**Background**

Hospitals and rehabilitation clinics treat people who have lost arm movement after a stroke or brain injury. Therapists now lift and guide each arm by hand, which tires them and limits repetitions. A small medical equipment firm, building to order for single clinics, wants a wheeled therapy robot with two powered exoskeleton arms. The patient stays in a wheelchair. About 50 machines a year are planned. It is a premium product: reliability and adjustment come before cost.

**Goals**

- Carry both arms of a 100 kg patient, 6 kg each, in any position.
- Raise the upper arm 115° from hanging, and swing it about the vertical 35° inward and 90° outward.
- Bend the elbow 0 to 110° and turn the forearm 50° each way. Let the wrist yield 40° to each side.
- Reach 60°/s at shoulder and elbow.
- Fit seated shoulder heights of 1,000 to 1,250 mm, shoulder joints 360 to 550 mm apart, upper arms of 310 to 340 mm, and 340 to 400 mm from elbow to grip.

**Constraints**

- Accept a wheelchair 700 mm wide that reaches 320 mm behind the shoulders.
- With the arms hanging, pass a 1,100 mm doorway and stay within 1,500 mm length and 1,800 mm height. Weigh at most 190 kg.
- Never tip with both loaded arms held out level.
- Run on 230 V mains, 1,700 W.
- Let the therapist stop all movement while both hands hold the patient, and free an arm during a power cut. No single failed switching part may keep the arms powered.
- Meet IEC 60601-1 and IEC 80601-2-78.
- The maker has general metalworking, machining, plastics, finishing and electronics suppliers, with final assembly and testing in house.

---

## Design decisions

**1. What a limp arm asks of the machine.** I split the 6 kg into 3.4 kg at the upper arm, 2.0 kg on the forearm and 0.6 kg at the grip. With the arm level and at its longest, the patient asks 9.81 × (3.4 × 0.17 + 2.0 × 0.632 + 0.6 × 0.83) = 23 Nm of the raise axis. The machine's own arm adds about 28 Nm by estimate. The 51 Nm total sizes almost everything behind it.

**2. The wheelchair backs into a fork.** A column beside the chair would reach 625 mm across to the far shoulder (350 + 275). A post behind the patient is 502 mm from each (420 forward, 275 sideways). The fork legs are 60 × 60 × 2.5 steel tube with 780 mm between them, and 760 mm between the caster pads under them. The deck begins 370 mm behind the shoulder axes, but the fork narrows before it, so a 700 mm wide chair stops at 336 mm.

The cabinet sits at the rear as ballast. Even with the front casters turned backward, the 13 kg transformer alone holds 13 × 9.81 × 1.07 = 136 Nm. The two arms cannot exceed 2 × 51 = 102 Nm.

**3. Shoulder height.** A gas spring balanced with the patients' arms in place would be out by 12 × 9.81 = 118 N without them. I use a self-locking 1,500 N screw actuator with 300 mm stroke, against an estimated 600 N load. The post runs on two size 15 rails with blocks 200 mm apart. The arms' forward moment is about 250 Nm, and the actuator, which pushes 70 mm behind the post's middle, adds 600 × 0.07 = 42 Nm. That puts about 292 / 0.2 / 2 = 730 N on each block.

**4. Shoulder spacing.** This is set once per patient, so each arm slides by hand and is clamped by a lever. Each hangs under the 60 × 40 × 5 crossbar on two runners and a 42 mm wide rail. Each runner takes about 62 Nm of roll: roughly 1.5 kN across 42 mm, against 4.1 kN across a 15 mm rail.

The boom is 40 mm square aluminium tube with 4 mm wall. About 116 Nm at the slide block gives 22 MPa through the screw holes. Tripled at their edges that is 66 MPa, against a yield of 170 MPa.

**5. Two shoulder axes that meet.** The vertical swing axis and the horizontal raise axis cross at the patient's shoulder. A bent 12 mm aluminium bracket joins them. Its bearing faces are drilled and reamed after bending, because bend error would otherwise part the axes.

**6. Drives on the joints.** A planetary reducer with 10 arcminutes of play would let the grip move 2.3 mm at 790 mm. Strain wave reducers at swing, raise and elbow avoid this. These three are 100:1, with frameless motors; I take 75% efficiency.

| Axis | Needed | Motor through reducer | Reducer | Rated |
|---|---|---|---|---|
| Swing | no weight on a level floor | 40 Nm | 40 Nm | 30 Nm |
| Raise | 51 Nm | 55 Nm | 67 Nm | 55 Nm |
| Elbow | 15 Nm, estimated | 22 Nm | 24 Nm | 20 Nm |
| Forearm turn | patient's resistance | 5.8 Nm | 184:1 in all | 5 Nm |

Swing gives 30 / 0.83 = 36 N at the grip. Each 1.3 Nm brake holds 130 Nm through the gearing, above the 80 Nm peak of the raise axis.

**7. Arm lengths.** The elbow link slides 100 mm on a brass key and hangs on a Tr 10 × 2 screw. Its 4° lead locks itself, so a loaded arm cannot drop while it is being set. The forearm beam slides 145 mm in a channel and is clamped by a star knob.

**8. Turning the forearm about its own axis.** A motor in line with the forearm would stand where the hand goes, so the forearm passes through a ring. An open curved rail would let the arm be laid in, but needs a special track and followers. I choose a catalogue four-point bearing, 150 × 166 × 8. The patient's fist must therefore pass through: 120 mm remains between shelf and ring. A small gearmotor hides inside the beam and drives 166 teeth with 18.

**9. Feeling the patient.** The cuff stands on a three-axis force sensor. Tray, glove and grip share one six-axis sensor. The wrist is passive, with an adjustable friction washer that holds about 5 Nm.

**10. Stop and release.** Stop buttons sit on the console and, for a foot, on the left of the deck. A therapist in front of the wheelchair reaches neither, so a third lies at the therapist's feet on a 3 m lead. From one fork leg's front end to the other's, round a chair 1,200 mm long, takes 0.64 + 0.84 + 0.64 = 2.1 m. This stop comes in the box and plugs into the front end of the left leg, in series with the one on the deck, so the drives stay dead without it. Only its socket and wiring are in the model yet. All three open a two-channel relay and two contactors in series, so one welded contactor cannot keep the drives alive. A battery and a held button on each elbow free that arm's brakes without mains.

**11. Cables.** Power and signals hang in a loop beside the lift and rise inside the post to a fused junction board. A 22 mm conduit carries each arm's bus cables past the shoulder to the elbow.

## Making

- **Base, mast and post:** sawn tube and laser-cut plate, welded. Rail beds and carriage seats are milled after welding, so distortion does not reach the rails.
- **Cabinet:** mainly 1.5 mm sheet, laser-cut and bent. The body is steel; pods and panels are aluminium.
- **Arm structure:** mainly 6061 and 5052 aluminium, laser-cut or milled, with bearing and pin seats finished afterwards. Boom and forearm beam are sawn from 6063 tube.
- **Drives:** turned motor plates, housings and shafts around bought reducers, motors and brakes.
- **Shells, guards and trays:** PA12, sintered from powder. At 50 to 100 of a shape a year, moulds would not pay. Main walls are 2.5 mm.
- **Bought:** casters, rails, actuator, supplies, sensors, screen, screw jacks and straps.

## Assembly and service

1. Weld and coat the base; fit casters, mast, rails, post and actuator.
2. Fit the wired electrical plate and transformer, then lower the cabinet over them.
3. Clamp on the crossbar and junction tray.
4. Build each drive on its link at the bench.
5. Slide each boom onto its rail, fit the end plugs, join the arm from the boom outward and lay the conduits.
6. Put the arm shells on last. Their screws are driven from outside, so they come off on the machine.

Side panels open onto both faces of the electrical plate; the rear door reaches fans and transformer.

## Check

| Target | Verdict |
|---|---|
| 6 kg each arm | Not shown: the 51 Nm estimate leaves only 4 Nm of continuous margin at the raise axis, before the motor's heat in its closed shell. Both are to be tested; if the margin goes, the arm must get lighter or the motor larger |
| Raise 115° | Met: 130° |
| Swing 35° in, 90° out | Range is 40° and 120°. Outward missed below 30° of raise, where the controller allows 60° plus the raise. Inward missed beside an arm held straight ahead: even at 310 + 340 mm the grip comes 650 × sin 35° = 373 mm across. With shoulders 550 mm apart, half the glove and half the other arm's ring then leave 550 − 373 − 47 − 106 = 24 mm, and the controller keeps 50 mm. Other poses: to be tested |
| Elbow 0–110° | Met up to 71° of raise, if the monitor asked for below costs no bend there; missed above, falling to 61° at full raise |
| Turn 50°, wrist 40° | Met: 60° and 45° |
| 60°/s | To be tested under load |
| Shoulder height | Met: 985–1,285 mm |
| Shoulder spacing | Met: 320–650 mm |
| Upper arm; elbow to grip | Met: 280–380 mm; 305–450 mm |
| Wheelchair | Met with the front casters straight: 760 mm wide, and 336 mm deep for a 700 mm chair. Turned fully inward they leave 704 mm, only 2 mm a side, so they must be straightened first |
| Doorway, length, height | Met with the arms set up to 550 mm apart: 1,028 mm, 1,336 mm, about 1,630 mm. At their widest the arms span 1,128 mm and must be slid in first |
| 190 kg | Budget 147 kg; the pieces may reach nearly 170 kg. To be weighed |
| Tipping | Met by calculation: forward, 136 against 102 Nm. Sideways, the rear casters turned inward still stand 283 mm from the middle, so half the 147 kg budget holds 73 × 9.81 × 0.28 = 200 Nm, against 51 + 51 × sin 40° = 84 Nm |
| 230 V, 1,700 W | Supplies total 1,500 W output, so they and the transformer must together reach 88% efficiency; to be tested. Short of that, the drive boards' current limits must come down |
| Stop, release, single failure | Provided, except the floor stop's button and lead, still to be specified; to be tested |
| IEC standards | Missed until the monitor asked for below is in; the rest to be tested |
| 50 a year, premium | Processes suit the volume; not costed. Reliability is open: the life of reducers and flexing cables must be worked out |

Three misses are questions for the buyer. May 90° outward, which would twist a hanging arm, start at 30° of raise? May 35° inward wait until the other arm is clear? Is 110° of bend needed above 71° of raise, at the cost of moving the swing drive?

One weak spot can hurt someone and must be mended before release. The controller, not a hard stop, keeps the hand off the swing drive, the two arms apart and a hanging arm from being twisted. A separate monitor of all three must cut the drives in time, which may cost some bend and swing. The model doesn't have it: which sensors it reads, and how far the arms run on after the cut, must be worked out first.

Two more weak spots stay open:

- Below a 335 mm forearm setting, flexion is held under 115°. With both lengths at their shortest, the forearm strap touches the cuff pad from about 96°. The controller's limit must drop below that until longer settings are entered.
- The lift needs a rest between full strokes at 1,500 N. Its maker must say how long at the real load, and the controller must enforce it.

design.py (build123d, millimetres) builds the pieces and their assembly, and ends with product, the parts list, where each made piece names the folder of its shop programs. Part 1 of 6:

FILE: design.py
"""A two-armed exoskeleton for upper-limb therapy, on a castered base with a powered lift.

The post stands at x = 0 and the patient faces -x. Side -1 is the patient's left arm, side 1 the right.
"Out" is the distance sideways from a shoulder's upright axis, away from the patient.
"""

from collections import defaultdict, namedtuple
from contextlib import contextmanager
from functools import cache
from math import acos, atan2, copysign, cos, degrees, hypot, pi, radians, sin, sqrt, tan

from build123d import *


def polar(radius, angle):
    return radius * cos(radians(angle)), radius * sin(radians(angle))


def bolt_circle(diameter, count, first=0):
    return [polar(diameter / 2, first + k * 360 / count) for k in range(count)]


def corners(length, width, x=0, y=0):
    return [(x + i * length / 2, y + j * width / 2) for i in (-1, 1) for j in (-1, 1)]


SIDES = (-1, 1)
PITCH = {2.5: 0.45, 3: 0.5, 4: 0.7, 5: 0.8, 6: 1, 8: 1.25, 10: 1.5, 12: 1.75}
CLEARANCE = {2.5: 2.9, 3: 3.4, 4: 4.5, 5: 5.5, 6: 6.6, 8: 9, 10: 11}
CLINCH = {3: (4.2, 6.3, 1.5), 4: (5.4, 7.9, 2), 5: (6.4, 8.7, 2), 6: (8.7, 11, 4)}  # self-clinching nuts: hole, collar and height
CLINCH_HOLE = CLINCH[5][0]
STANDOFF_D, STANDOFF_H = 4.2, 12  # M3 self-clinching standoff
WASHER_T, STUD_D, STUD_L = 0.5, 6, 16  # ISO 7089 M3; earth studs
LARGE_WASHER = {5: (5.3, 15, 1.2), 6: (6.4, 18, 1.6)}  # ISO 7093
PILOT_HOLE = 2.3  # for a 2.9 thread-forming screw in nylon
DOWEL, DOWEL_PRESS, DOWEL_SLIP = 5, 4.97, 5.02  # ISO 2338 pin, and its two reamed holes
TUBE_PLAY, PRINT_PLAY, BOND = 0.4, 0.8, 0.03  # play on raw tube and in printed covers; bond line of retaining compound
GROMMET_HOLE, SMALL_GROMMET_HOLE, CONDUIT_HOLE = 30, 12, 26
SKIN, SHELL, BOARD_T = 1.5, 2.5, 1.6  # sheet covers, printed covers, circuit boards

# Base
TUBE, TUBE_WALL, TUBE_R, TUBE_Z = 60, 2.5, 5, 128
FORK_Y, TOE_X, KNEE_X, KNEE_ANGLE = 420, -659, -121, 40
SPINE_Y, REAR_BEAM_X, CROSS_TUBE_X = 160, 600, (-20, 100)  # tubes under the deck
KNEE_LENGTH = (FORK_Y - SPINE_Y) / sin(radians(KNEE_ANGLE))
SPINE_X = KNEE_X + polar(KNEE_LENGTH, KNEE_ANGLE)[0]
DECK_T, DECK_FRONT, DECK_REAR, DECK_Y, WAIST_Y, WAIST_END, HIP_X = 3, -50, 653, 370, 255, 185, 362
DECK_Z = TUBE_Z + TUBE / 2 + DECK_T
SKIRT_T, SKIRT_R = 2, 16
WING_X, WAIST_X = (KNEE_X + (FORK_Y - y) / tan(radians(KNEE_ANGLE)) + (TUBE / 2 + SKIRT_T) / sin(radians(KNEE_ANGLE)) for y in (DECK_Y, WAIST_Y))
CORNER_POST_H, CORNER_POST_AT = 81, (WAIST_X + SKIRT_R * tan(radians(KNEE_ANGLE / 2)), WAIST_Y + SKIRT_R)
TOE_CAP, TOE_WALL, TOE_SCREW_X, TOE_SCREW_SUNK, STOP_SOCKET_L = (107, 74, 75), 3, 60, 6, 22
CASTER_PAD, CASTER_PAD_T, CASTER_HOLES = 80, 8, corners(58, 58)  # 60-series levelling caster
CASTER_H, CASTER_PLATE_T, CASTER_TRAIL, CASTER_WHEEL_D = TUBE_Z - TUBE / 2 - CASTER_PAD_T, 5, 42, 52
CASTERS = [(-600, side * FORK_Y, 180) for side in SIDES] + [(REAR_BEAM_X, side * 325, 0) for side in SIDES]
STEP_T, STEP_SCREWS, FOOT_STOP_AT = 12, [(-25, -255), (10, -250)], (54, -272)
FOOT_STOP_HOLE, FOOT_LEAD_Z, DECK_CABLE_AT = 25, 8, (260, -70)

# Lift: mast, guides and actuator inside the shroud
LIFT_RANGE, POST, POST_WALL, POST_Z, POST_CAP = (-200, 100), (45, 90), 3, 700, (90, 130, 8)
MAST_PAD_T, MAST_FOOT_T, MAST_FOOT_X, MAST_FOOT, MAST_BOLTS = 12, 10, 29, (134, 330), corners(102, 290)
MAST_Z, MAST_TOP, MAST_Y, UPRIGHT, UPRIGHT_WALL, TIE_T = DECK_Z + MAST_PAD_T + MAST_FOOT_T, 1066, 80, (50, 30), 4, 6
LIFT_TUBE_R = 6
RAIL, RAIL_LENGTH, RAIL_HOLES = 15, 580, [20 + 60 * k for k in range(10)]  # size 15 profile rail
BLOCK_H, BLOCK_HOLES, BLOCK_Z = 28, corners(26, 26), (730, 930)  # HGH15 runner block
RAIL_BED, CARRIAGE, SEAT_CUT = (25, 10), (50, 10), 2  # both are milled after welding, which leaves a datum shoulder
BED_T = RAIL_BED[1] - SEAT_CUT
RAIL_X = BLOCK_H - POST[0] / 2 - SEAT_CUT
UPRIGHT_X = RAIL_X + BED_T + UPRIGHT[0] / 2
LUG_T, LUG_W, LUG_REACH, LUG_GAP, CLEVIS_HOLE = 6, 36, 48, 20.4, 10.2
ACTUATOR_X, ACTUATOR_SHUT, ACTUATOR_TUBE = POST[0] / 2 + LUG_REACH, 475, 440
ACTUATOR_Z = MAST_Z + LUG_REACH
ROD_EYE_Z = ACTUATOR_Z + ACTUATOR_SHUT - LIFT_RANGE[0]

# Cabinet, pods and shroud
CAB_FRONT, CAB_REAR, CAB_TOP, CAB_CORNER_R = 100, 610, 1325, 24
CAB_Y, POD_Y = 230, 368  # half widths
CONSOLE_X, CONSOLE_R, CONSOLE_FOOT_R = 363, 36, 16
CONSOLE_FOOT_Z = CAB_TOP - (CAB_REAR - CONSOLE_X)  # the console slopes at 45 degrees
PANEL, PANEL_R, PANEL_AT, PANEL_SEAM, PANEL_FRAME_T = (202, 1050), 20, (278, 732), 1, 2.5
PANEL_SCREWS = [(side * 82.5, row * 506) for side in SIDES for row in (-1, 0, 1)]
DOOR, DOOR_Z = (360, 830), 630  # in the cabinet's back
DOOR_SCREWS = [(side * 161.5, row * 396) for side in SIDES for row in (-1, 0, 1)]
VENT_SLOTS, VENT_PITCH, VENT_W, VENT_L, VENT_X, VENT_Z = 7, 11, 5, 84, 510, (304, 1000)
PANEL_VENT_Z, PANEL_VENT_START, PANEL_VENT_END, PANEL_VENT_SLANT = 266, -16, 90, 30  # the slots stop short of the edge
POD_FRONT, POD_SHOULDER, POD_TOP, POD_R, POD_FLANGE = 388, 410, 1074, 14, 28
POD_SCREWS = [(x, z) for x in (POD_FRONT + 18, CAB_REAR - 17) for z in (400, 900)]
FAN, FAN_T, FAN_HOLES = 80, 25, corners(71.5, 71.5)  # 80 mm fan
INLET_AT, INLET_CUTOUT, INLET_HOLES = (VENT_X, 210), (28, 20), [(-20, 0), (20, 0)]  # IEC 60320 C14 flange inlet
BREAKER_AT, BREAKER_CUTOUT, BREAKER_DEPTH = (-265, 345), (22.2, 27.2), 40  # mains switch in the left pod's back
AIR_INLET_Z, BAFFLE_Z, POD_STUD_AT = 400, 700, (CAB_REAR - 17, 290)
WALL_STUD_AT, PANEL_STUD_AT, DOOR_STUD_DROP = (-60, 620), (PANEL_AT[0], 600), 100
POD_CABLE_AT, TRUNK_HOLE_AT, ACTUATOR_HOLE_AT = (VENT_X, 260), (-26, 1085), (52, 470)
HANDLE_D, HANDLE_R, HANDLE_X, HANDLE_Y, HANDLE_Z, HANDLE_GRIP = 20, 30, 511, 335, 1164, (32, 72)
FLOOR_RAIL, FLOOR_RAIL_T, FLOOR_RAIL_X, FLOOR_RAIL_L, FLOOR_RAIL_HOLES, FLOOR_RAIL_GAUGE = 30, 3, 390, 380, (-160, 0, 160), 18
SHROUD_FRONT, SHROUD_REAR, SHROUD_TOP, SHROUD_R, SHROUD_SCREWS = -44, 154, 1083, 30, [(132, 227), (132, 986)]
HOOD_X, HOOD_H, HOOD_PLATE_T, HOOD_SCREWS = 48, 22, 3, [(62, -55), (62, 55)]
STOP_AT, STOP_HOLE, BUTTON_HOLE = (95, -120), 22.3, 16.2  # down the console and across it; IEC 60947 panel holes
BUTTONS_AT = {"reset": (132, 120), "power": (160, 60), "pause": (203, -120), "up": (250, -30), "down": (250, 30)}
STAND_X, STAND_SCREWS, STAND_ELBOW, STAND_HINGE, STAND_SLOT = 273, corners(44, 70, 10), (-30, 29), (19, 91), (38, 7)
SCREEN, SCREEN_LEAN, SCREEN_RECESS, VESA = (242, 385, 26), 30, 4, corners(75, 75, 65)  # VESA 75
SCREEN_BELOW_HINGE, STAND_KNUCKLE_R, VESA_PLATE_T = 33, 12, 3
SCREEN_PORTS, SCREEN_KEY = (26, 94), 12
STAND_CABLE_AT, STIFFENER, STIFFENER_T = (-22, 0), (116, 440, 25), 2

# Electrical plate, on the centre plane of the cabinet
PLATE_T, PLATE_REAR, PLATE_TOP, PLATE_FLANGE, PLATE_MID = 2, 410, 1170, 30, 270
PLATE_FEET, PLATE_FRONT_SCREWS, PLATE_SCREW_Y = (150, 396), (800, 1040), 18
Unit = namedtuple("Unit", "size holes z side")
UNITS = {
    "Arm supply": Unit((218, 105, 63), corners(150, 63), (290, 410), 1),
    "Logic supply": Unit((199, 105, 41), corners(130, 63), (530,), 1),
    "Braking resistor": Unit((165, 40, 20), [(-60, 0), (60, 0)], (630,), 1),
    "Release battery": Unit((170, 90, 65), corners(130, 50), (800,), 1),
    "Computer": Unit((200, 150, 55), corners(100, 100), (1070,), -1),
}
DIN_RAIL_Z, DIN_RAIL_L, DIN_RAIL_HOLES = 730, 240, [(-110, 0), (110, 0)]  # EN 60715 rail, 35 x 7.5
DIN_UNITS = {"Safety relay": ((22.5, 99, 110), (-85,)), "Contactor": ((45, 68, 75), (-45, 5)), "Terminal block": ((62, 50, 45), (65,))}
CONTROLLER, CONTROLLER_Z, CONTROLLER_HOLES = (160, 100), 890, [(x, y) for x in (-75, 0, 75) for y in (-45, 45)]
CONTROLLER_PLUGS = {"supply": (-52, -41), "lift": (-26, -38), "watchdog": (-13, -40), "safety": (16, -42), "fan 1": (38, -40), "fan 2": (56, -40),
                    "bus": (-50, 40), "host": (-18, 40), "up": (22, 40), "down": (42, 40)}
PLUG_H = 10
TRANSFORMER, TRANSFORMER_X, EARTH_STUD_AT, BONDING_STUD_AT = (185, 105), 510, (385, 660), (385, 620)

# Head: crossbar, junction box, slide blocks and booms
BAR, BAR_WALL, BAR_R, BAR_Z, BAR_HALF, TRUNK_HOLE, BOOM_Z = (60, 40), 5, 6, 1410, 420, 24, 1405
WIDE_RAIL, WIDE_RAIL_FROM, WIDE_RAIL_SUNK = (325, 42, 9.5), 80, 4.5  # MGW15 rail under the crossbar
WIDE_RAIL_HOLES = [(22.5 + 40 * k, side * 11.5) for k in range(8) for side in SIDES]
WIDE_RUNNER, WIDE_RUNNER_HOLES, RUNNER_AT = (74, 60, 16), corners(35, 45), 42  # MGW15H, one each side of the boom
RUNNER_SCREWS = [(x + side * RUNNER_AT, y) for side in SIDES for x, y in WIDE_RUNNER_HOLES]
SADDLE_T, SADDLE_GAP, SADDLE_SCREWS = 10, 0.5, corners(75, 96)  # the legs stop short, so that the screws squeeze the bar
BOX, BOX_Z, BOX_R, BOX_TRAY_T, BOX_SCREWS = (186, 220, 89), 1434, 30, 2, corners(150, 184)
BOX_TRAY_Z = BAR_Z + BAR[1] / 2 + SADDLE_T
EDGE_W, EDGE_FROM, EDGE_LEAD_AT = 10, BOX[0] / 2 - BOX_R, (66, 103)  # safety edge in the box's rear rim
CONDUIT_D, CONDUIT_Y, CONDUIT_Z = 22, 50, 1458
JUNCTION, JUNCTION_X, JUNCTION_HOLES = (60, 136), 54, corners(50, 126)
JUNCTION_PLUGS, JUNCTION_PLUG_X, JUNCTION_PLUG_Y = {"power": (18, 0), "signals": (22, 24), "edge": (22, 46), "release 1": (-18, -48), "release 2": (-18, 48)}, 6, (18, 30, 42, 54)
POWER_PLUG_PEGS = [(2.3, side * 8) for side in SIDES]  # Mega-Fit, four ways
SLIDE, SLIDE_RANGE, STOP_HEAD = (88, 80, 94), (-90, 75), 8.5
SLIDE_FLOOR_L, SLIDE_WALL, SLIDE_WEB, CHANNEL_H, CHANNEL_R = 160, 12, (-27, 20), 57, 2  # the web's height at its tip and at the block
CHANNEL_FLOOR, SLIDE_BACK_T, SLIDE_BACK_SCREWS = BAR_Z - BAR[1] / 2 - WIDE_RUNNER[2] - BOOM_Z, 6, corners(66, 74)
WIDTH_SCALE, WIDTH_HEAD, WIDTH_HEAD_SCREWS = (200, 10), (36, 14, 6), [(side * 12, BAR_Z - BOOM_Z) for side in SIDES]
SHOULDER_X, SHOULDER_Y, SHOULDER_Z = -420, 250, 1185
BAR_STOPS = [SHOULDER_Y + SLIDE_RANGE[0] - SLIDE[1] / 2 - STOP_HEAD / 2, SHOULDER_Y + SLIDE_RANGE[1] + SLIDE_FLOOR_L / 2 + STOP_HEAD / 2]
END_PLUG, END_PLUG_DEPTH, END_STOP_X, STOP_SLEEVE = (66, 56, 5), 26, -8, (5.3, 8, 15)
BOOM, BOOM_WALL, BOOM_START, BOOM_SPIGOT, BOOM_SCREWS = 40, 4, 75, 62, (23, 47)
BOOM_LENGTH, SPIGOT = -SHOULDER_X - BOOM_START - SLIDE[0] / 2, BOOM - 2 * BOOM_WALL - TUBE_PLAY
SPIGOT_TOP = BOOM / 2 - BOOM_WALL  # the screws clamp the boom's upper wall, so all the play lies below
LEVER_STUD = 48

# Joint drives: housed strain wave reducers (CSF-2UH sizes) and frameless motors
Drive = namedtuple("Drive", "size body flange seat flange_t pilot bolts bolt_m out_d out_bolts out_m spigot stator stator_l rotor rotor_bore link_t stop_r stop_at sweep")
DRIVES = {
    "Swing": Drive(20, 72, 93, 28, 10, 56, bolt_circle(82, 6, 30), 5, 45, bolt_circle(32, 8, 22.5), 6, 14, 50, 23, 29, 20, 12, 51.5, 140, (100, 260)),
    "Shoulder": Drive(25, 86, 107, 36, 10, 67, bolt_circle(96, 8, 22.5), 5, 58, bolt_circle(42, 8, 22.5), 8, 20, 69, 23, 41, 30, 12, 62, 65, (58, 195)),
    "Elbow": Drive(17, 63, 79, 29, 8, 48, bolt_circle(71, 6, 30), 4, 38, bolt_circle(27, 6), 5, 10, 50, 16, 29, 20, 10, 47, 180, (145, 270)),
}
SWING, SHOULDER, ELBOW = DRIVES.values()
RATIO, OVERTRAVEL = 100, 3
STOP_BLOCK, STOP_NOSE, STOP_NOSE_H, STOP_PLAY, STOP_SCREW_AT, STOP_DOWEL_L = (10, 32), (7, 16), 9, 0.3, 10.5, 12  # across and along the arc
STOP_PIN, STOP_PIN_HEAD, STOP_PIN_KEY, STOP_PIN_KEY_PLAY, STOP_PIN_RELIEF = 12, (16, 4), 6, 0.06, (9.4, 3)
STOP_PIN_STEP, STOP_PIN_HOLES = 20, 13  # the swing's stops are set in steps of this angle
LEAD_IN, BEARING_PRESS = 0.5, 0.01
BEARING_BORE, BEARING_D, BEARING_W, BEARING_SHOULDER, SHAFT_SHOULDER = 12, 21, 5, 18, 14.5  # 6801
BEARING_LANDS, BALL_D, BALL_PLAY = (14.9, 15.3), 2.4, 0.04
WAVE_SPRING, BEARING_FLOAT, CLAMP_GAP = (17.5, 20.7, 1), 0.02, 0.3  # the gap lets an end screw draw a hub tight
MOTOR_PLATE_T, MOTOR_PLATE_H, HOUSING_FLANGE_T, HOUSING_WALL, HOUSING_END, LEAD_ROOM, LEAD_ANGLE = 7, 10, 5, 3, 8, 5, 120
SWITCH_PLUG_HOLE, HEAD_PLUG_HOLE, POWER_PLUG_HOLE = 7, 10, 16  # they pass JST GH plugs of 3 and 6 ways, and Micro-Fit plugs of 6 and 8
O_RING, O_RING_SEAT = 1.5, (2, 1.2)
NOSE_D, NOSE_L, FLAT, MAGNET, MAGNET_GAP = 10, 9, 0.5, (6, 3), 2.5
BRAKE_D, BRAKE_H, BRAKE_POST_H, BRAKE_SCREWS, DRIVE_BOARD_HOLES = 56, 14, 5, bolt_circle(50, 3, 60), bolt_circle(50, 3, 30)
DRIVE_BOARD_D, DRIVE_PLUG_R, PLUG_PEG_R, BOARD_STACK = 76, 36, 31.8, 12
DRIVE_PLUGS = {"bus": 0, "brake": 58, "motor": 90, "input 1": 182, "input 2": 208, "encoder": 238, "sensor": 308}
DRIVE_PLUG_PEGS = {"bus": (-2.35, 2.35), "motor": (0,)}  # across the plug: Micro-Fit, eight and six ways
READ_HEAD, READ_HEAD_SCREWS, READ_HEAD_LEAD, RING_PIN = (18, 24, 12), [(7, -7), (7, 7)], 14.5, 3
LIMIT_SWITCH, SWITCH_GAP, SWITCH_SCREW, SWITCH_LEAD = (8, 16, 7), 0.5, 4.5, 12.5  # the gap is what is left at the hard stop

# Shoulder
SWING_RANGE, RAISE_RANGE, ELBOW_RANGE, TURN_RANGE, WRIST_RANGE = (-120, 40), (0, 130), (-90, 35), (-60, 60), (-45, 45)
SWING_Z, MOUNT_R, MOUNT_ROOT, MOUNT_FILLET = BOOM_Z - BOOM / 2 + SWING.link_t - SWING.seat, 58.5, 71, 8
RIB_BORE, RIB_TIP, RIB_NOTCH, RIB_FOOT_R = 100, 38, 17, 3
SWING_COVER_R, SWING_COVER_Z, SWING_COVER_H, SWING_HOOD, SWING_HOOD_Y, SWING_HOOD_H = 61.5, 2, 115, (-45, 88), 45, 132
SWING_COVER_SCREWS, SWING_COVER_BOSS, SWING_CABLE_AT, WIDTH_LEAD_Z = [(78, 74), (-54, 36)], (16, 72, 20), (29, 44), 49
BRACKET_W, BRACKET_T, BRACKET_R, BRACKET_OUT, BRACKET_HEAD_R, BRACKET_FOOT_R = 87, 12, 24, 97, 61, 60
DROP = SWING_Z - SHOULDER_Z

# Upper arm
UPPER_ARM, UPPER_RANGE = 380, (-100, 0)
UPPER_HEAD_R, UPPER_EAR, UPPER_W, UPPER_L = 74.5, 95, 88, 224
ELBOW_HEAD_R, ELBOW_EAR, ELBOW_W, ELBOW_L, LINK_FACING = 55.5, 103, 87, 222, 1
KEY, KEY_R, KEY_AT, KEY_PLAY, KEY_HEAD, KEY_DOWEL_L = (20, 56), 4, 194, (0.1, 0.15), (40, 5), 20  # play on the flanks and under the head, with room for the link's coat
KEY_SCREWS, KEY_DOWELS = [(0, -9), (0, 9)], [(0, -21), (0, 21)]
JACK_AT, JACK, JACK_FOOT, JACK_PILOT, JACK_SCREWS = (65, -72), (18, 32, 18), (20, 4), 12, [(0, 19), (0, 29)]  # the length setting's bevel gearbox
SPINDLE_D, SPINDLE_PITCH, SPINDLE_L, JACK_SHAFT, JACK_KNOB, JACK_KNOB_AT = 10, 2, 141, 6, (30, 14), 18  # Tr 10 x 2
NUT_AT, NUT, NUT_FOOT, NUT_WALL, NUT_LIFT, NUT_SCREWS = 177, (16, 17), (44, 6), 2.5, 0.5, (-15, 15)  # up the elbow link's rear edge
ELBOW_OUT = BRACKET_OUT + SHOULDER.seat + ELBOW.link_t - ELBOW.seat
GREY_R, GREY_L, GREY_CORNER, GREY_ARC_R, GREY_Z, GREY_BODY_Z, GREY_DRUM_Z = 81, 228, 25, 72, 21, 67, 128
GREY_SCREW_AT, GREY_SCREW_SEAT = 88, 2.2
LID_T, LID_TOP, LID_SCREWS = 2, -20, corners(76, 80, 0, -120)
GUARD_GAP, SHOULDER_GUARD_SCREWS, ELBOW_GUARD_SCREWS = 1.5, bolt_circle(110, 3, 30), corners(66, 80, -11)
ELBOW_LID_T, ELBOW_LID_L, ELBOW_LID_SCREWS = 1.5, 112, [(-50.5, 75), (50.5, 75)]
WHITE_R, WHITE_W, WHITE_L, WHITE_Z, WHITE_BODY_Z, WHITE_DRUM_Z, WHITE_SCREWS = 70, 118, 180, 5, 44, 125, [(-50.5, 95), (50.5, 95)]
DRUM_BEVEL, SHELL_EDGE_R, GREY_ENTRY, WHITE_ENTRY, WHITE_EXIT = (10, 13), 8, (-6, 84), (34, 78), (12, 60)  # cable holes: angle and height
RELEASE_AT, RELEASE_SUNK, RELEASE_WELL, RELEASE_DEPTH = (210, 68), 5, 24, 20  # angle and height of the brake release
CUFF_W, CUFF_H, CUFF_R, CUFF_DEPTH, CUFF_AT, CUFF_PAD_T = 184, 100, 65, 90, 170, 15
TROUGH_H, TROUGH_T, TROUGH_AT, TROUGH_ANGLE, TROUGH_FLANGE, STRAP_BAR, STRAP_SLOT = 60, 4, 150, 35, 22, 7, 4
CUFF_POSTS, CUFF_POST_L, STRAP_W, STRAP_T, STRAP_LAP = [(-16, 0), (16, 0)], 35, 50, 1.5, 90
CELL, CELL_FLANGE_T, CELL_D, CELL_SCREWS = (60, 25), 8, 46, corners(46, 46)  # the cuff's force sensor

# Forearm
FOREARM_RANGE, SLEEVE_H, SLEEVE_FRONT, SLEEVE_REAR, SLEEVE_WALL, SLEEVE_LID_T = (-105, 40), 92, 172, 50, 7, 4
BEAM, BEAM_WALL, BEAM_L, RING_AT = (70, 30), 2, 230, 280
SLEEVE_T = SLEEVE_WALL + BEAM[1] + TUBE_PLAY
LINER, LINER_AT = (160, 25, 6), 25
SLEEVE_SCREWS = [(x, side * 40.5) for x in (-160, -62, 36) for side in SIDES]
KNOB_AT, GIB_SCREW_AT, BEAM_STOP_AT, KNOB_STUD = 145, (-138, -24), 100, 20
PLUG_L, PLUG_BOLTS, PLUG_SCREWS, PLUG_SCREW_AT = 24, [(0, -26.5), (0, 26.5)], (-17, 17), 10
RING_D, RING_H, RING_BORE, RING_COVER_SCREWS = 212, 36, 138, bolt_circle(194, 4, 45)  # the bore passes a clenched fist
THIN_BEARING, THIN_BEARING_Z, THIN_SHOULDERS, KEEPER_T = (150, 166, 8), 2, (155, 161), 2  # K15008XP0 four-point bearing
OUTER_KEEPER_SCREWS, INNER_KEEPER_SCREWS, WRIST_FLANGE_SCREWS = bolt_circle(176, 6, 30), bolt_circle(144, 6, 30), bolt_circle(148, 6)
MODULE, GEAR_TEETH, PINION_TEETH, BACKLASH, GEAR_Z, PINION_HUB = 1, 166, 18, 0.06, (13, 20), (14, 5.5)
BEAM_OUT = MODULE * (GEAR_TEETH + PINION_TEETH) / 2
GEARMOTOR, GEARMOTOR_PILOT, GEARMOTOR_SHAFT, GEARMOTOR_SCREWS = (22, 96), 10, 6, [(0, -8.5), (0, 8.5)]
PINION_BEARING, BRIDGE_POSTS, BRIDGE_POST_L, BRIDGE_WALL = (6, 13, 5), [(0, -17), (0, 17)], 16, 2.5  # 686
CLIP_Z, CLIP_DROP, CLIP_BOSS = 18, 24, (16, 7)
TAPE_T, TAPE_W, TAPE_ARC, TURN_HEAD, TURN_HEAD_R, TURN_HEAD_SCREWS, TURN_LEAD_HOLE = 1.5, 6, 140, (16, 26), 93, [(0, -9), (0, 9)], 8
LEAD_BUSH = (4, 11, 1)

# Hand unit, measured forward from the back of the ring
SHELF_W, SHELF_T, SHELF_DROP, SHELF_REAR = 36, 6, 52, -101
WRIST_FLANGE_D, WRIST_FLANGE_T, LEDGE_W, LEDGE_T, TURN_LUG_W, TURN_LUG_R, COVER_OPENING = 161, 8, 40, 8, 10, 91, 166
SENSOR_D, SENSOR_BORE, SENSOR_H, SENSOR_THREAD, LEDGE_SCREWS, SHELF_SCREWS = 54, 26, 12, 5.5, corners(28, 28), corners(34, 20)
TRAY_R, TRAY_L, TRAY_H, TRAY_WALL, TRAY_FLOOR, TRAY_AT, TRAY_SCREWS = 45, 66, 24, 3, 12, -68, [(-26.5, 0), (26.5, 0)]
TRAY_STRAP_W, TRAY_STRAP_TOP = 38, 28
WRIST_AT, GRIP_AT, GRIP, HAND_PLATE_T, HAND_PLATE_R, FRICTION_T = 60, 130, (32, 92), 5, 22, 1.5
WRIST_PEG, WRIST_PEG_L, WRIST_PEG_HOLE, WRIST_PEG_AT, WRAP_SCREWS = 6, 12, 5.97, 14, [(33, 0), (47, 0)]
WRIST_PIN, WRIST_PIN_HEAD, WRIST_PIN_PRESS, WRIST_KEY_HOLE = 10, 14, 0.04, 12
FRICTION_D, DISC_SPRING, THRUST_D, THRUST_T = 44, (10.2, 20, 2.6), 24, (1, 3)
WRAP = [(38, 66, 90), (56, 68, 97), (80, 76, 108), (108, 88, 119), (132, 94, 123), (152, 94, 121)]  # place, width, height
WRAP_R, WRAP_BAND, WRAP_FRONT, WRAP_FRONT_R, WRAP_PLATE = 24, (56, 80), 149, 130, (26, 16, 3)
WRAP_LAP, WRAP_STAY, WRAP_STAY_Z = (112, 44), (138, 22), 35  # where each ends, and its width


# ---------------------------------------------------------------- features that many pieces use

UP, DOWN = (Align.CENTER, Align.CENTER, Align.MIN), (Align.CENTER, Align.CENTER, Align.MAX)


def face_at(origin, normal=(0, 0, 1), x=(1, 0, 0)):
    return Plane(origin, x_dir=x, z_dir=normal)


def flipped(spots):
    """The same spots, seen from the other side of the piece."""
    return [(x, -y) for x, y in spots]


def top(z):
    return Plane.XY.offset(z)


def underside(z):
    return face_at((0, 0, z), (0, 0, -1))


def radial(radius, angle, height):
    return face_at((*polar(radius, angle), height), (*polar(1, angle), 0), (0, 0, 1))


def drill(face, spots, diameter, depth):
    with Locations(face), Locations(*spots):
        Cylinder(diameter / 2, depth, align=DOWN, mode=Mode.SUBTRACT)


def tap(face, spots, size, depth):
    """Blind tapped holes, drilled three pitches deeper than the thread."""
    drill(face, spots, size, depth)
    drill(face, spots, size - PITCH[size], depth + 3 * PITCH[size])


def countersink(face, spots, size, depth):
    """Clearance holes for ISO 10642 screws."""
    drill(face, spots, CLEARANCE[size], depth)
    with Locations(face), Locations(*spots):
        Cone(size / 2, 1.12 * size, 0.62 * size, align=DOWN, mode=Mode.SUBTRACT)


def stud(face, spots, diameter, height):
    with Locations(face), Locations(*spots):
        Cylinder(diameter / 2, height, align=UP)


def block(x, y, z, mode=Mode.ADD):
    """A box between two values on each axis."""
    with Locations((sum(x) / 2, sum(y) / 2, sum(z) / 2)):
        Box(x[1] - x[0], y[1] - y[0], z[1] - z[0], mode=mode)


def both(half):
    return -half, half


def outline(points):
    """A polygon; a third number rounds that corner."""
    twice_area = sum(a[0] * b[1] - a[1] * b[0] for a, b in zip(points, points[1:] + points[:1]))
    with BuildSketch() as sketch:
        Polygon(*(p[:2] for p in (points if twice_area > 0 else points[::-1])), align=None)
        for x, y, radius in (p for p in points if len(p) == 3):
            fillet(sketch.vertices().sort_by_distance((x, y, 0))[0], radius)
    return sketch.sketch


def symmetric(half):
    """The corners of an outline that is symmetric about X, from those of one half."""
    return half + [(p[0], -p[1], *p[2:]) for p in reversed(half)]


def folded(path, thickness):
    """The section of a bent sheet that lies to the left of the path; a third number is a bend's inner radius."""
    headings = [atan2(b[1] - a[1], b[0] - a[0]) for a, b in zip(path, path[1:])]
    near, far = [], []
    for point, before, after in zip(path, headings[:1] + headings, headings + headings[-1:]):
        turn = (after - before + pi) % (2 * pi) - pi
        dx, dy = polar(thickness / cos(turn / 2), degrees(before + turn / 2) + 90)
        near.append((*point[:2], *(r + thickness * (turn > 0) for r in point[2:])))
        far.append((point[0] + dx, point[1] + dy, *(r + thickness * (turn < 0) for r in point[2:])))
    return outline(near + far[::-1])


def chamfered(points):
    """The corners of a turned section; a third number chamfers that corner."""
    out = []
    for before, point, after in zip(points[-1:] + points, points, points[1:] + points[:1]):
        for other in (before, after) if len(point) == 3 else ():
            share = point[2] / hypot(other[0] - point[0], other[1] - point[1])
            out.append((point[0] + share * (other[0] - point[0]), point[1] + share * (other[1] - point[1])))
        out += [point] * (len(point) == 2)
    return out


def turn(section, mode=Mode.ADD):
    revolve(Plane.XZ * outline(chamfered(section)), Axis.Z, mode=mode)


def arc_slot(radius, start, end, width):
    with BuildSketch() as sketch:
        with BuildLine():
            path = CenterArc((0, 0), radius, start, end - start)
        SlotArc(path, width)
    return sketch.sketch


def sector(inner, outer, middle, angle):
    """A part of a ring, with radial ends."""
    with BuildSketch() as sketch:
        with BuildLine():
            arcs = [CenterArc((0, 0), radius, middle - angle / 2, angle) for radius in (inner, outer)]
            for end in (0, 1):
                Line(arcs[0] @ end, arcs[1] @ end)
        make_face()
    return sketch.sketch


def d_section(diameter):
    """A round section with a driving flat toward +x."""
    with BuildSketch() as sketch:
        Circle(diameter / 2)
        with Locations((diameter - FLAT, 0)):
            Rectangle(diameter, diameter, mode=Mode.SUBTRACT)
    return sketch.sketch


def box_tube(width, height, wall, radius, length, mitres=(0, 0)):
    """Rectangular tube along X from 0 to length, with its ends mitred in plan."""
    with BuildPart() as tube:
        with BuildSketch(Plane.YZ.offset(-width)):
            RectangleRounded(width, height, radius)
            if radius > wall:
                RectangleRounded(width - 2 * wall, height - 2 * wall, radius - wall, mode=Mode.SUBTRACT)
            else:
                Rectangle(width - 2 * wall, height - 2 * wall, mode=Mode.SUBTRACT)
        extrude(amount=length + 2 * width)
        for x, mitre, keep in zip((0, length), mitres, (Keep.TOP, Keep.BOTTOM)):
            split(bisect_by=Plane((x, 0, 0), z_dir=(*polar(1, -mitre), 0)), keep=keep)
    return tube.part


def gear_outline(teeth):
    """Involute teeth at 20 degrees, one of them on +x."""
    pitch = MODULE * teeth / 2
    base, root, tip = pitch * cos(radians(20)), pitch - 1.25 * MODULE, pitch + MODULE
    involute = lambda r: sqrt((r / base) ** 2 - 1) - acos(base / r)
    half = lambda r: degrees((pi * MODULE / 2 - BACKLASH) / (2 * pitch) + involute(pitch) - involute(max(r, base)))
    radii = (root, (root + tip) / 2, tip)
    rise, fall = ([polar(r, way * half(r)) for r in radii] for way in (-1, 1))
    with BuildLine() as tooth:
        ThreePointArc(*rise)
        Line(rise[-1], fall[-1])
        ThreePointArc(*fall[::-1])
        Line(fall[0], polar(root, 360 / teeth - half(root)))
    with BuildSketch() as sketch:
        add(Face(Wire([edge.rotate(Axis.Z, k * 360 / teeth) for k in range(teeth) for edge in tooth.edges()])))
    return sketch.sketch


def vent_rows(middle):
    return [middle + (k - VENT_SLOTS // 2) * VENT_PITCH for k in range(VENT_SLOTS)]


def handed(part, side):
    """The right-hand copy of a left-hand piece."""
    with BuildPart() as piece:
        add(part if side < 0 else part.mirror(Plane.XZ))
    return piece.part


# ---------------------------------------------------------------- base

SKIRT_PATH = [(WING_X, -DECK_Y), (WAIST_X, -WAIST_Y, SKIRT_R), (WAIST_END, -WAIST_Y, SKIRT_R), (HIP_X, -DECK_Y, 3 * SKIRT_R), (DECK_REAR, -DECK_Y, SKIRT_R), (DECK_REAR, 0)]
FLOOR_RAIL_Y = CAB_Y - SKIN - FLOOR_RAIL_GAUGE
FLOOR_SCREWS = [(FLOOR_RAIL_X + x, side * FLOOR_RAIL_Y) for side in SIDES for x in FLOOR_RAIL_HOLES]
DECK_NUTS = FLOOR_SCREWS + [(x, PLATE_SCREW_Y) for x in PLATE_FEET]
FOOT_STOP_ON_KNEE = Vector(FOOT_STOP_AT[0] - KNEE_X, FOOT_STOP_AT[1] + FORK_Y).rotate(Axis.Z, -KNEE_ANGLE)


def base_tube(length, mitres=(0, 0)):
    return box_tube(TUBE, TUBE, TUBE_WALL, TUBE_R, length, mitres)


def fork_gap(x):
    """The clear width between the two knees."""
    return 2 * (FORK_Y - (x - KNEE_X) * tan(radians(KNEE_ANGLE))) - TUBE / cos(radians(KNEE_ANGLE))


def make_fork_leg():
    with BuildPart() as leg:
        add(base_tube(KNEE_X - TOE_X, (0, -KNEE_ANGLE / 2)))
        drill(top(TUBE / 2), [(TOE_SCREW_X, 0)], 2.5, TUBE)  # through both walls, so that the leg serves either side
    return leg.part


def make_fork_knee():
    with BuildPart() as knee:
        add(base_tube(KNEE_LENGTH, (KNEE_ANGLE / 2, KNEE_ANGLE / 2)))
        drill(top(TUBE / 2), [FOOT_STOP_ON_KNEE], FOOT_STOP_HOLE, TUBE)  # room for the foot stop and its lead
        drill(face_at((0, TUBE / 2, FOOT_LEAD_Z), (0, 1, 0)), [(FOOT_STOP_ON_KNEE.X, 0)], SMALL_GROMMET_HOLE, TUBE_WALL)
    return knee.part


def make_spine():
    return base_tube(REAR_BEAM_X - TUBE / 2 - SPINE_X, (-KNEE_ANGLE / 2, 0))


def make_front_cross_tube():
    length, (x, y) = fork_gap(CROSS_TUBE_X[0]), STEP_SCREWS[0]
    with BuildPart() as tube:
        add(base_tube(length, (-KNEE_ANGLE, KNEE_ANGLE)))
        drill(top(TUBE / 2), [(length / 2 + side * y, CROSS_TUBE_X[0] - x) for side in SIDES], 5, TUBE_WALL)  # room for the tips of the steps' screws
    return tube.part


def make_mast_cross_tube():
    with BuildPart() as tube:
        add(base_tube(fork_gap(CROSS_TUBE_X[1]), (-KNEE_ANGLE, KNEE_ANGLE)))
        drill(face_at((0, TUBE / 2, FOOT_LEAD_Z), (0, 1, 0)), [(fork_gap(CROSS_TUBE_X[1]) / 2 + DECK_CABLE_AT[1], 0)], SMALL_GROMMET_HOLE, TUBE)  # way for the foot stop's lead
    return tube.part


def make_rear_beam():
    return base_tube(2 * (DECK_Y - SKIRT_T))


def make_deck():
    with BuildPart() as deck:
        rim = [(*p[:2], *(r + SKIRT_T * (p[1] == -DECK_Y) for r in p[2:])) for p in SKIRT_PATH[:-1]]
        extrude(outline(symmetric([(DECK_FRONT, -DECK_Y, 6)] + rim)), DECK_T)
        drill(top(DECK_T), DECK_NUTS, CLINCH[6][0], DECK_T)
        drill(top(DECK_T), STEP_SCREWS + flipped(STEP_SCREWS), 3, DECK_T)
        drill(top(DECK_T), [(TRANSFORMER_X, 0)], CLEARANCE[8], DECK_T)
        drill(top(DECK_T), [FOOT_STOP_AT], FOOT_STOP_HOLE, DECK_T)
        drill(top(DECK_T), [DECK_CABLE_AT], GROMMET_HOLE, DECK_T)
    return deck.part


def make_skirt():
    with BuildPart() as skirt:
        extrude(folded(SKIRT_PATH, SKIRT_T), TUBE / 2, both=True)
    return skirt.part


def make_corner_post():
    with BuildPart() as post:
        Cylinder(SKIRT_R, CORNER_POST_H, align=UP)
        drill(top(CORNER_POST_H), [(0, 0)], 2 * (SKIRT_R - SKIRT_T), CORNER_POST_H)
    return post.part


def make_tube_plug():
    with BuildPart() as plug:
        ribs = SKIRT_R - SKIRT_T + 0.5
        turn([(0, -12), (ribs, -12, 1), (ribs, 0), (SKIRT_R, 0), (SKIRT_R, 3, 1.5), (0, 3)])
    return plug.part


def make_caster_pad():
    with BuildPart() as pad:
        with BuildSketch():
            RectangleRounded(CASTER_PAD, CASTER_PAD, 6)
        extrude(amount=CASTER_PAD_T)
        drill(top(CASTER_PAD_T), CASTER_HOLES, 6, CASTER_PAD_T)
    return pad.part


def make_toe_cap():
    length, width, height = TOE_CAP
    with BuildPart() as cap:
        block((-TOE_WALL, length - TOE_WALL), both(width / 2), (-TUBE / 2, height - TUBE / 2))
        chamfer(cap.edges().group_by(Axis.Z)[-1], 4)
        block((0, length), both((TUBE + PRINT_PLAY) / 2), both(TUBE / 2), Mode.SUBTRACT)
        block((CASTERS[0][0] - TOE_X - CASTER_PAD / 2, length), both(width), (-TUBE, -17), Mode.SUBTRACT)
        drill(top(height - TUBE / 2), [(TOE_SCREW_X, 0)], CLEARANCE[2.5], height)
        drill(top(height - TUBE / 2), [(TOE_SCREW_X, 0)], 5.5, TOE_SCREW_SUNK)
    return cap.part


TOE_SOCKET_FACE = face_at((-TOE_WALL, 0, FOOT_LEAD_Z), (-1, 0, 0), (0, 1, 0))


def make_stop_toe_cap():
    """Carries the socket of the floor stop, which reaches into the leg's open end."""
    with BuildPart() as cap:
        add(make_toe_cap())
        drill(TOE_SOCKET_FACE, [(0, 0)], BUTTON_HOLE, TOE_WALL)
    return cap.part


def make_stop_socket():
    with BuildPart() as socket:
        turn([(0, -STOP_SOCKET_L), (7, -STOP_SOCKET_L), (7, -12), (8, -12), (8, 0), (11, 0), (11, 2, 0.5), (6.5, 2), (6.5, -6), (0, -6)])
    return socket.part


def make_caster_plate():
    with BuildPart() as plate:
        with BuildSketch(top(CASTER_H - CASTER_PLATE_T)):
            RectangleRounded(76, 76, 8)
        extrude(amount=CASTER_PLATE_T)
        turn([(0, 70), (16, 70), (16, 75), (12, 75), (12, CASTER_H - 1), (0, CASTER_H - 1)])
        drill(top(CASTER_H), CASTER_HOLES, CLEARANCE[6], CASTER_PLATE_T)
    return plate.part


def make_caster_body():
    axle = CASTER_WHEEL_D / 2
    with BuildPart() as body:
        turn([(0, 18), (35, 18, 2), (35, 62), (30, 81), (26, 81), (26, CASTER_H - CASTER_PLATE_T - 0.5), (0, CASTER_H - CASTER_PLATE_T - 0.5)])
        extrude(Plane.XZ * outline([(0, 18), (16, 18), (CASTER_TRAIL + 14, 12, 10), (CASTER_TRAIL + 12, 36, 12), (30, 76), (0, 76)]), 20, both=True)
        drill(face_at((CASTER_TRAIL, 13.1, axle), (0, 1, 0)), [(0, 0)], CASTER_WHEEL_D + 3, 26.2)
        block((CASTER_TRAIL, 70), both(13.1), (0, 70), Mode.SUBTRACT)
        stud(face_at((CASTER_TRAIL, -22, axle), (0, 1, 0)), [(0, 0)], 10, 44)
        turn([(0, 69.9), (16.05, 69.9), (16.05, 75.05), (12.05, 75.05), (12.05, CASTER_H), (0, CASTER_H)], Mode.SUBTRACT)
        block(both(23), both(40), (48, 62), Mode.SUBTRACT)
        drill(top(66), [(0, 0)], 12, 66)
    return body.part


def make_caster_foot():
    with BuildPart() as foot:
        turn([(0, 14), (14, 14), (14, 18), (6, 18), (6, 50), (12, 50), (12, 60), (6, 60), (6, 66), (0, 66)])
        with BuildSketch(top(52)):
            Ellipse(22, 30)
        extrude(amount=7)
    return foot.part


def make_caster_wheel():
    with BuildPart() as wheel:
        Cylinder(CASTER_WHEEL_D / 2, 26)
        fillet(wheel.edges().filter_by(GeomType.CIRCLE), 4)
        drill(top(13), [(0, 0)], 10.1, 26)
    return wheel.part


def make_step():
    reach = CAB_Y + SKIN + 2
    with BuildPart() as step:
        tail = CORNER_POST_AT[0] - SKIRT_R - 2
        extrude(outline([(SHROUD_FRONT, -reach, 4), (SHROUD_FRONT, 4 - DECK_Y, 10), (WING_X - 2, 4 - DECK_Y, 20), (tail, -WAIST_Y - 6, 6), (tail, -reach, 4)]), STEP_T)
        drill(top(STEP_T), STEP_SCREWS, CLEARANCE[3], STEP_T)
    return step.part


def make_stop_step():
    with BuildPart() as step:
        add(make_step())
        drill(top(STEP_T), [FOOT_STOP_AT], 22, STEP_T)  # M22 x 1
    return step.part


# ---------------------------------------------------------------- lift


def make_mast_pad():
    with BuildPart() as pad:
        with BuildSketch():
            RectangleRounded(MAST_FOOT[0], 40, 6)
        extrude(amount=MAST_PAD_T)
        drill(top(MAST_PAD_T), [(x, 0) for x, y in MAST_BOLTS if y > 0], 10, MAST_PAD_T)
    return pad.part

def make_mast_foot():
    x, y = MAST_FOOT[0] / 2, MAST_FOOT[1] / 2
    with BuildPart() as foot:
        extrude(outline(symmetric([(-30, -100, 15), (-x, -122, 10), (-x, -y, 10), (x, -y, 10), (x, -122, 10), (60, -110, 15)])), MAST_FOOT_T)
        drill(top(MAST_FOOT_T), MAST_BOLTS, CLEARANCE[10], MAST_FOOT_T)
    return foot.part


BED_HOLES = [(x, 0) for x in RAIL_HOLES]


def make_upright():
    """Lies along X from its foot, with the rail's face toward +Z."""
    length = MAST_TOP - MAST_Z
    with BuildPart() as upright:
        add(box_tube(UPRIGHT[1], UPRIGHT[0], UPRIGHT_WALL, LIFT_TUBE_R, length))
        drill(face_at((length - RAIL_LENGTH, 0, UPRIGHT[0] / 2)), BED_HOLES, 4, UPRIGHT_WALL)
    return upright.part


def make_rail_bed():
    """Welded on the upright. Both beds are milled in one set-up, and each rail is pushed against its shoulder."""
    width, height = RAIL_BED
    with BuildPart() as bed:
        block((0, RAIL_LENGTH), both(width / 2), (0, height))
        block((0, RAIL_LENGTH), (-width / 2, RAIL / 2), (BED_T, height), Mode.SUBTRACT)
        drill(top(BED_T), BED_HOLES, 4, BED_T)
    return bed.part


def make_mast_tie():
    end, gap = MAST_Y + UPRIGHT[1] / 2, POST[1] / 2 + 8
    with BuildPart() as tie:
        extrude(outline(symmetric([(POST[0] / 2 + 6, -gap, 6), (RAIL_X + BED_T, -gap, 4), (RAIL_X + BED_T, -end, 6), (UPRIGHT_X + UPRIGHT[0] / 2 + 4, -end, 6)])), TIE_T)
        drill(top(TIE_T), [(UPRIGHT_X, side * MAST_Y) for side in SIDES], 8, TIE_T)  # vents for the welder
    return tie.part


def make_lug():
    with BuildPart() as lug:
        with BuildSketch():
            Rectangle(LUG_REACH, LUG_W, align=(Align.MAX, Align.CENTER))
            Circle(LUG_W / 2)
            Circle(CLEVIS_HOLE / 2, mode=Mode.SUBTRACT)
        extrude(amount=LUG_T / 2, both=True)
    return lug.part


def make_rail():
    with BuildPart() as rail:
        block((0, RAIL_LENGTH), both(RAIL / 2), (0, RAIL))
        for side in SIDES:
            block((0, RAIL_LENGTH), sorted((side * 6, side * RAIL)), (6, 10), Mode.SUBTRACT)
        drill(top(RAIL), BED_HOLES, CLEARANCE[4], RAIL)
        drill(top(RAIL), BED_HOLES, 7.5, 5.3)
    return rail.part


def make_runner_block():
    with BuildPart() as runner:
        block(both(30.5), both(17), (4.3, BLOCK_H))
        block(both(31), both(6.05), (0, 10), Mode.SUBTRACT)
        for low, high in ((0, 6.05), (9.95, RAIL + 0.05)):
            block(both(31), both(RAIL / 2 + 0.05), (low, high), Mode.SUBTRACT)
        drill(top(BLOCK_H), BLOCK_HOLES, 4, 5)
    return runner.part


CARRIAGE_END, CARRIAGE_SEAT = MAST_Y + 24, MAST_Y - 17
CARRIAGE_SCREWS = [(x, y + side * MAST_Y) for x, y in BLOCK_HOLES for side in SIDES]


def make_carriage_bar():
    """Lies on the post at z = 0. The seats of the runner blocks are milled after welding: one block has a shoulder, the other floats."""
    width, height = CARRIAGE
    with BuildPart() as bar:
        with BuildSketch():
            RectangleRounded(width, 2 * CARRIAGE_END, 6)
        extrude(amount=height)
        for span in ((CARRIAGE_SEAT, CARRIAGE_END), (-CARRIAGE_END, 1 - CARRIAGE_SEAT)):
            block(both(width / 2), span, (0, SEAT_CUT), Mode.SUBTRACT)
        drill(top(height), CARRIAGE_SCREWS, CLEARANCE[4], height)
    return bar.part


POST_LENGTH = BAR_Z - BAR[1] / 2 - POST_CAP[2] - POST_Z


def make_post():
    return box_tube(POST[1], POST[0], POST_WALL, LIFT_TUBE_R, POST_LENGTH)


def make_post_cap():
    with BuildPart() as cap:
        with BuildSketch():
            RectangleRounded(*POST_CAP[:2], 5)
            Circle(TRUNK_HOLE / 2, mode=Mode.SUBTRACT)
        extrude(amount=POST_CAP[2])
        drill(top(POST_CAP[2]), SADDLE_SCREWS, 8, POST_CAP[2])
    return cap.part


def make_actuator():
    """Stands on its lower eye; the piston meets the tube's floor and gland at the ends of the stroke."""
    stroke = LIFT_RANGE[1] - LIFT_RANGE[0]
    with BuildPart() as actuator:
        block(both(13), both(10), (-13, 22))
        with BuildSketch(top(22)):
            with Locations((0, 17)):
                RectangleRounded(50, 90, 20)
        extrude(amount=50)
        stud(top(72), [(0, 0)], 38, ACTUATOR_TUBE - 72)
        stud(top(72), [(0, 41)], 42, 130)
        drill(top(ACTUATOR_TUBE), [(0, 0)], 25.1, 20)
        drill(top(ACTUATOR_TUBE - 20), [(0, 0)], 32.1, stroke + 20)
        drill(Plane.XZ.offset(10), [(0, 0)], CLEVIS_HOLE, 20)
    return actuator.part


def make_actuator_rod():
    piston = ACTUATOR_TUBE - 40 - (LIFT_RANGE[1] - LIFT_RANGE[0]) - ACTUATOR_SHUT
    with BuildPart() as rod:
        turn([(0, piston), (16, piston), (16, piston + 20), (12.5, piston + 20), (12.5, -22), (0, -22)])
        block(both(12), both(10), (-24, 13))
        drill(Plane.XZ.offset(10), [(0, 0)], CLEVIS_HOLE, 20)
    return rod.part


# ---------------------------------------------------------------- cabinet; the covers have their origin on the floor under the post

CONSOLE = face_at((CONSOLE_X, 0, CAB_TOP), (1, 0, 1), (1, 0, -1))
DOOR_FACE = face_at((CAB_REAR, 0, DOOR_Z), (1, 0, 0), (0, 1, 0))


def make_cabinet_wall():
    bend = CAB_CORNER_R - SKIN
    with BuildPart() as wall:
        plan = folded([(CAB_REAR, CAB_Y), (CAB_FRONT, CAB_Y, bend), (CAB_FRONT, -CAB_Y, bend), (CAB_REAR, -CAB_Y)], SKIN)
        extrude(top(DECK_Z) * plan, CAB_TOP - DECK_Z)
        profile = outline([(0, 0), (CAB_REAR, 0), (CAB_REAR, CONSOLE_FOOT_Z, CONSOLE_FOOT_R), (CONSOLE_X, CAB_TOP, CONSOLE_R), (0, CAB_TOP)])
        extrude(Plane.XZ * profile, CAB_Y + 1, both=True, mode=Mode.INTERSECT)
        with BuildSketch(Plane.XZ):
            with Locations(PANEL_AT):
                RectangleRounded(PANEL[0] + 2 * PANEL_SEAM, PANEL[1] + 2 * PANEL_SEAM, PANEL_R + PANEL_SEAM)
            with Locations(*SHROUD_SCREWS):
                Circle(CLINCH_HOLE / 2)
            with Locations(*POD_SCREWS):  # behind the pods
                Circle(CLEARANCE[5] / 2)
            with Locations((VENT_X, VENT_Z[1])):
                Circle(FAN / 2 - 2)
                with Locations(*FAN_HOLES):
                    Circle(CLINCH[4][0] / 2)
            with Locations(*((VENT_X, z) for z in vent_rows(AIR_INLET_Z))):
                SlotOverall(VENT_L, VENT_W)
            with Locations((HANDLE_X, HANDLE_Z)):
                Circle(CLEARANCE[6] / 2)
        extrude(amount=CAB_Y + 1, both=True, mode=Mode.SUBTRACT)
        drill(Plane.XZ.offset(CAB_Y), [POD_CABLE_AT], GROMMET_HOLE, SKIN)
        inside = Plane.YZ.offset(CAB_FRONT + SKIN)
        drill(inside, [TRUNK_HOLE_AT, ACTUATOR_HOLE_AT], GROMMET_HOLE, SKIN)
        drill(inside, [(PLATE_SCREW_Y, z) for z in PLATE_FRONT_SCREWS], CLINCH_HOLE, SKIN)
        drill(inside, [WALL_STUD_AT], STUD_D, SKIN)
    return wall.part


def make_cabinet_back():
    """Top, console and back in one strip, welded between the sides."""
    with BuildPart() as back:
        section = folded([(CAB_REAR, DECK_Z), (CAB_REAR, CONSOLE_FOOT_Z, CONSOLE_FOOT_R - SKIN), (CONSOLE_X, CAB_TOP, CONSOLE_R - SKIN), (CAB_FRONT, CAB_TOP)], SKIN)
        extrude(Plane.XZ * section, CAB_Y, both=True)
        plan = outline(symmetric([(CAB_FRONT + SKIN, SKIN - CAB_Y, CAB_CORNER_R - SKIN), (CAB_REAR + 1, SKIN - CAB_Y)]))
        extrude(plan, CAB_TOP + 1, mode=Mode.INTERSECT)
        drill(CONSOLE, [STOP_AT], STOP_HOLE, SKIN)
        drill(CONSOLE, BUTTONS_AT.values(), BUTTON_HOLE, SKIN)
        with BuildSketch(DOOR_FACE):
            RectangleRounded(DOOR[0] + 2 * PANEL_SEAM, DOOR[1] + 2 * PANEL_SEAM, PANEL_R + PANEL_SEAM)
        extrude(amount=-SKIN, mode=Mode.SUBTRACT)
        drill(top(CAB_TOP), [(STAND_X + x, y) for x, y in STAND_SCREWS], CLEARANCE[5], SKIN)
        drill(face_at((STAND_X, 0, CAB_TOP)), [STAND_CABLE_AT], GROMMET_HOLE, SKIN)  # passes the plug of the screen's lead
    return back.part


def make_roof_stiffener():
    """A channel under the screen's stand."""
    width, length, depth = STIFFENER
    with BuildPart() as channel:
        section = folded([(width / 2, -depth), (width / 2, 0, STIFFENER_T), (-width / 2, 0, STIFFENER_T), (-width / 2, -depth)], STIFFENER_T)
        extrude(Plane.XZ * section, length / 2, both=True)
        drill(top(0), STAND_SCREWS, CLEARANCE[6], STIFFENER_T)
        drill(top(0), [STAND_CABLE_AT], GROMMET_HOLE + 10, STIFFENER_T)
    return channel.part


def opening_frame(size, screws):
    """Lies behind a service opening and carries its panel."""
    with BuildPart() as frame:
        with BuildSketch():
            RectangleRounded(size[0] + 24, size[1] + 24, PANEL_R + 12)
            Rectangle(size[0] - 14, size[1] - 14, mode=Mode.SUBTRACT)
            with Locations(*screws):
                RectangleRounded(30, 30, 2)
            with Locations(*screws):
                Circle(CLINCH_HOLE / 2, mode=Mode.SUBTRACT)
        extrude(amount=PANEL_FRAME_T)
    return frame.part


def make_panel_frame():
    return opening_frame(PANEL, PANEL_SCREWS)


def make_door_frame():
    return opening_frame(DOOR, DOOR_SCREWS)


def make_rear_door():
    """Opens the way to the fans, the transformer and the screws of pods and floor."""
    with BuildPart() as door:
        with BuildSketch():
            RectangleRounded(*DOOR, PANEL_R)
        extrude(amount=SKIN)
        drill(top(SKIN), DOOR_SCREWS, CLEARANCE[5], SKIN)
    return door.part


def make_service_panel():
    with BuildPart() as panel:
        with BuildSketch():
            RectangleRounded(*PANEL, PANEL_R)
            for y in vent_rows(PANEL_VENT_Z):
                start = PANEL_VENT_START + (y - PANEL_VENT_Z) * tan(radians(PANEL_VENT_SLANT))
                with Locations(((start + PANEL_VENT_END) / 2, y)):
                    SlotOverall(PANEL_VENT_END - start, VENT_W, mode=Mode.SUBTRACT)
        extrude(amount=SKIN)
        drill(top(SKIN), PANEL_SCREWS, CLEARANCE[5], SKIN)
    return panel.part


def make_floor_rail():
    with BuildPart() as rail:
        section = outline([(0, 0), (FLOOR_RAIL, 0), (FLOOR_RAIL, FLOOR_RAIL_T), (FLOOR_RAIL_T, FLOOR_RAIL_T), (FLOOR_RAIL_T, FLOOR_RAIL), (0, FLOOR_RAIL)])
        extrude(Plane.YZ * section, FLOOR_RAIL_L / 2, both=True)
        drill(top(FLOOR_RAIL_T), [(x, FLOOR_RAIL_GAUGE) for x in FLOOR_RAIL_HOLES], CLEARANCE[6], FLOOR_RAIL_T)
    return rail.part


POD_PLAN = [(POD_FRONT, -CAB_Y), (POD_SHOULDER, -POD_Y), (CAB_REAR, -POD_Y), (CAB_REAR, -CAB_Y)]


@cache
def pod():
    radii = (SKIN, POD_R - SKIN, POD_R - SKIN, SKIN)
    with BuildPart() as shell:
        path = [(POD_FRONT + POD_FLANGE, -CAB_Y), *((*p, r) for p, r in zip(POD_PLAN, radii)), (CAB_REAR - POD_FLANGE, -CAB_Y)]
        extrude(top(DECK_Z) * folded(path, SKIN), POD_TOP - SKIN - DECK_Z)
        with BuildSketch(Plane.XZ.offset(POD_Y)):
            with Locations(*((VENT_X, z) for middle in VENT_Z for z in vent_rows(middle))):
                SlotOverall(VENT_L, VENT_W)
        extrude(amount=-SKIN, mode=Mode.SUBTRACT)
        drill(Plane.XZ.offset(CAB_Y + SKIN), POD_SCREWS, CLINCH_HOLE, SKIN)
    return shell.part


def make_left_pod():
    with BuildPart() as shell:
        add(pod())
        with BuildSketch(Plane.XZ.offset(POD_Y)):
            with Locations(INLET_AT):
                RectangleRounded(*INLET_CUTOUT, 2)
                with Locations(*INLET_HOLES):
                    Circle(CLEARANCE[3] / 2)
        extrude(amount=-SKIN, mode=Mode.SUBTRACT)
        drill(Plane.XZ.offset(CAB_Y + SKIN), [POD_STUD_AT], STUD_D, SKIN)
        with BuildSketch(Plane.YZ.offset(CAB_REAR)):
            with Locations(BREAKER_AT):
                Rectangle(*BREAKER_CUTOUT)
        extrude(amount=-SKIN, mode=Mode.SUBTRACT)
    return shell.part


def make_right_pod():
    return handed(pod(), 1)


def pod_outline():
    return outline([(*p, r) for p, r in zip(POD_PLAN, (2 * SKIN, POD_R, POD_R, 2 * SKIN))])


def make_pod_baffle():
    """Parts the air that comes in below from what the fan blows out above."""
    with BuildPart() as baffle:
        with BuildSketch():
            add(pod_outline())
            offset(amount=-SKIN)
        extrude(amount=SKIN / 2, both=True)
    return baffle.part


def make_pod_lid():
    with BuildPart() as lid:
        extrude(pod_outline(), SKIN / 2, both=True)
        drill(top(SKIN / 2), [(HANDLE_X, -HANDLE_Y)], CLEARANCE[6], SKIN)
    return lid.part


HANDLE_RISE, HANDLE_REACH = HANDLE_Z - POD_TOP, HANDLE_Y - CAB_Y


def make_handle():
    with BuildPart() as handle:
        with BuildLine():
            FilletPolyline((0, 0, 0), (0, 0, HANDLE_RISE), (0, HANDLE_REACH, HANDLE_RISE), radius=HANDLE_R)
        with BuildSketch():
            Circle(HANDLE_D / 2)
        sweep()
        tap(underside(0), [(0, 0)], 6, 12)
        tap(face_at((0, HANDLE_REACH, HANDLE_RISE), (0, 1, 0)), [(0, 0)], 6, 12)
    return handle.part


def make_handle_grip():
    diameter, length = HANDLE_GRIP
    with BuildPart() as grip:
        bore = HANDLE_D / 2 - 0.3
        turn([(bore, 0), (diameter / 2, 0, 2), (diameter / 2, length, 2), (bore, length)])
    return grip.part


def make_shroud():
    y = CAB_Y + SKIN
    with BuildPart() as shroud:
        plan = folded([(SHROUD_REAR, y), (SHROUD_FRONT, y, SHROUD_R - SKIN), (SHROUD_FRONT, -y, SHROUD_R - SKIN), (SHROUD_REAR, -y)], SKIN)
        extrude(top(DECK_Z) * plan, SHROUD_TOP - DECK_Z)
        drill(Plane.XZ.offset(y), SHROUD_SCREWS, CLEARANCE[5], 2 * y)
    return shroud.part
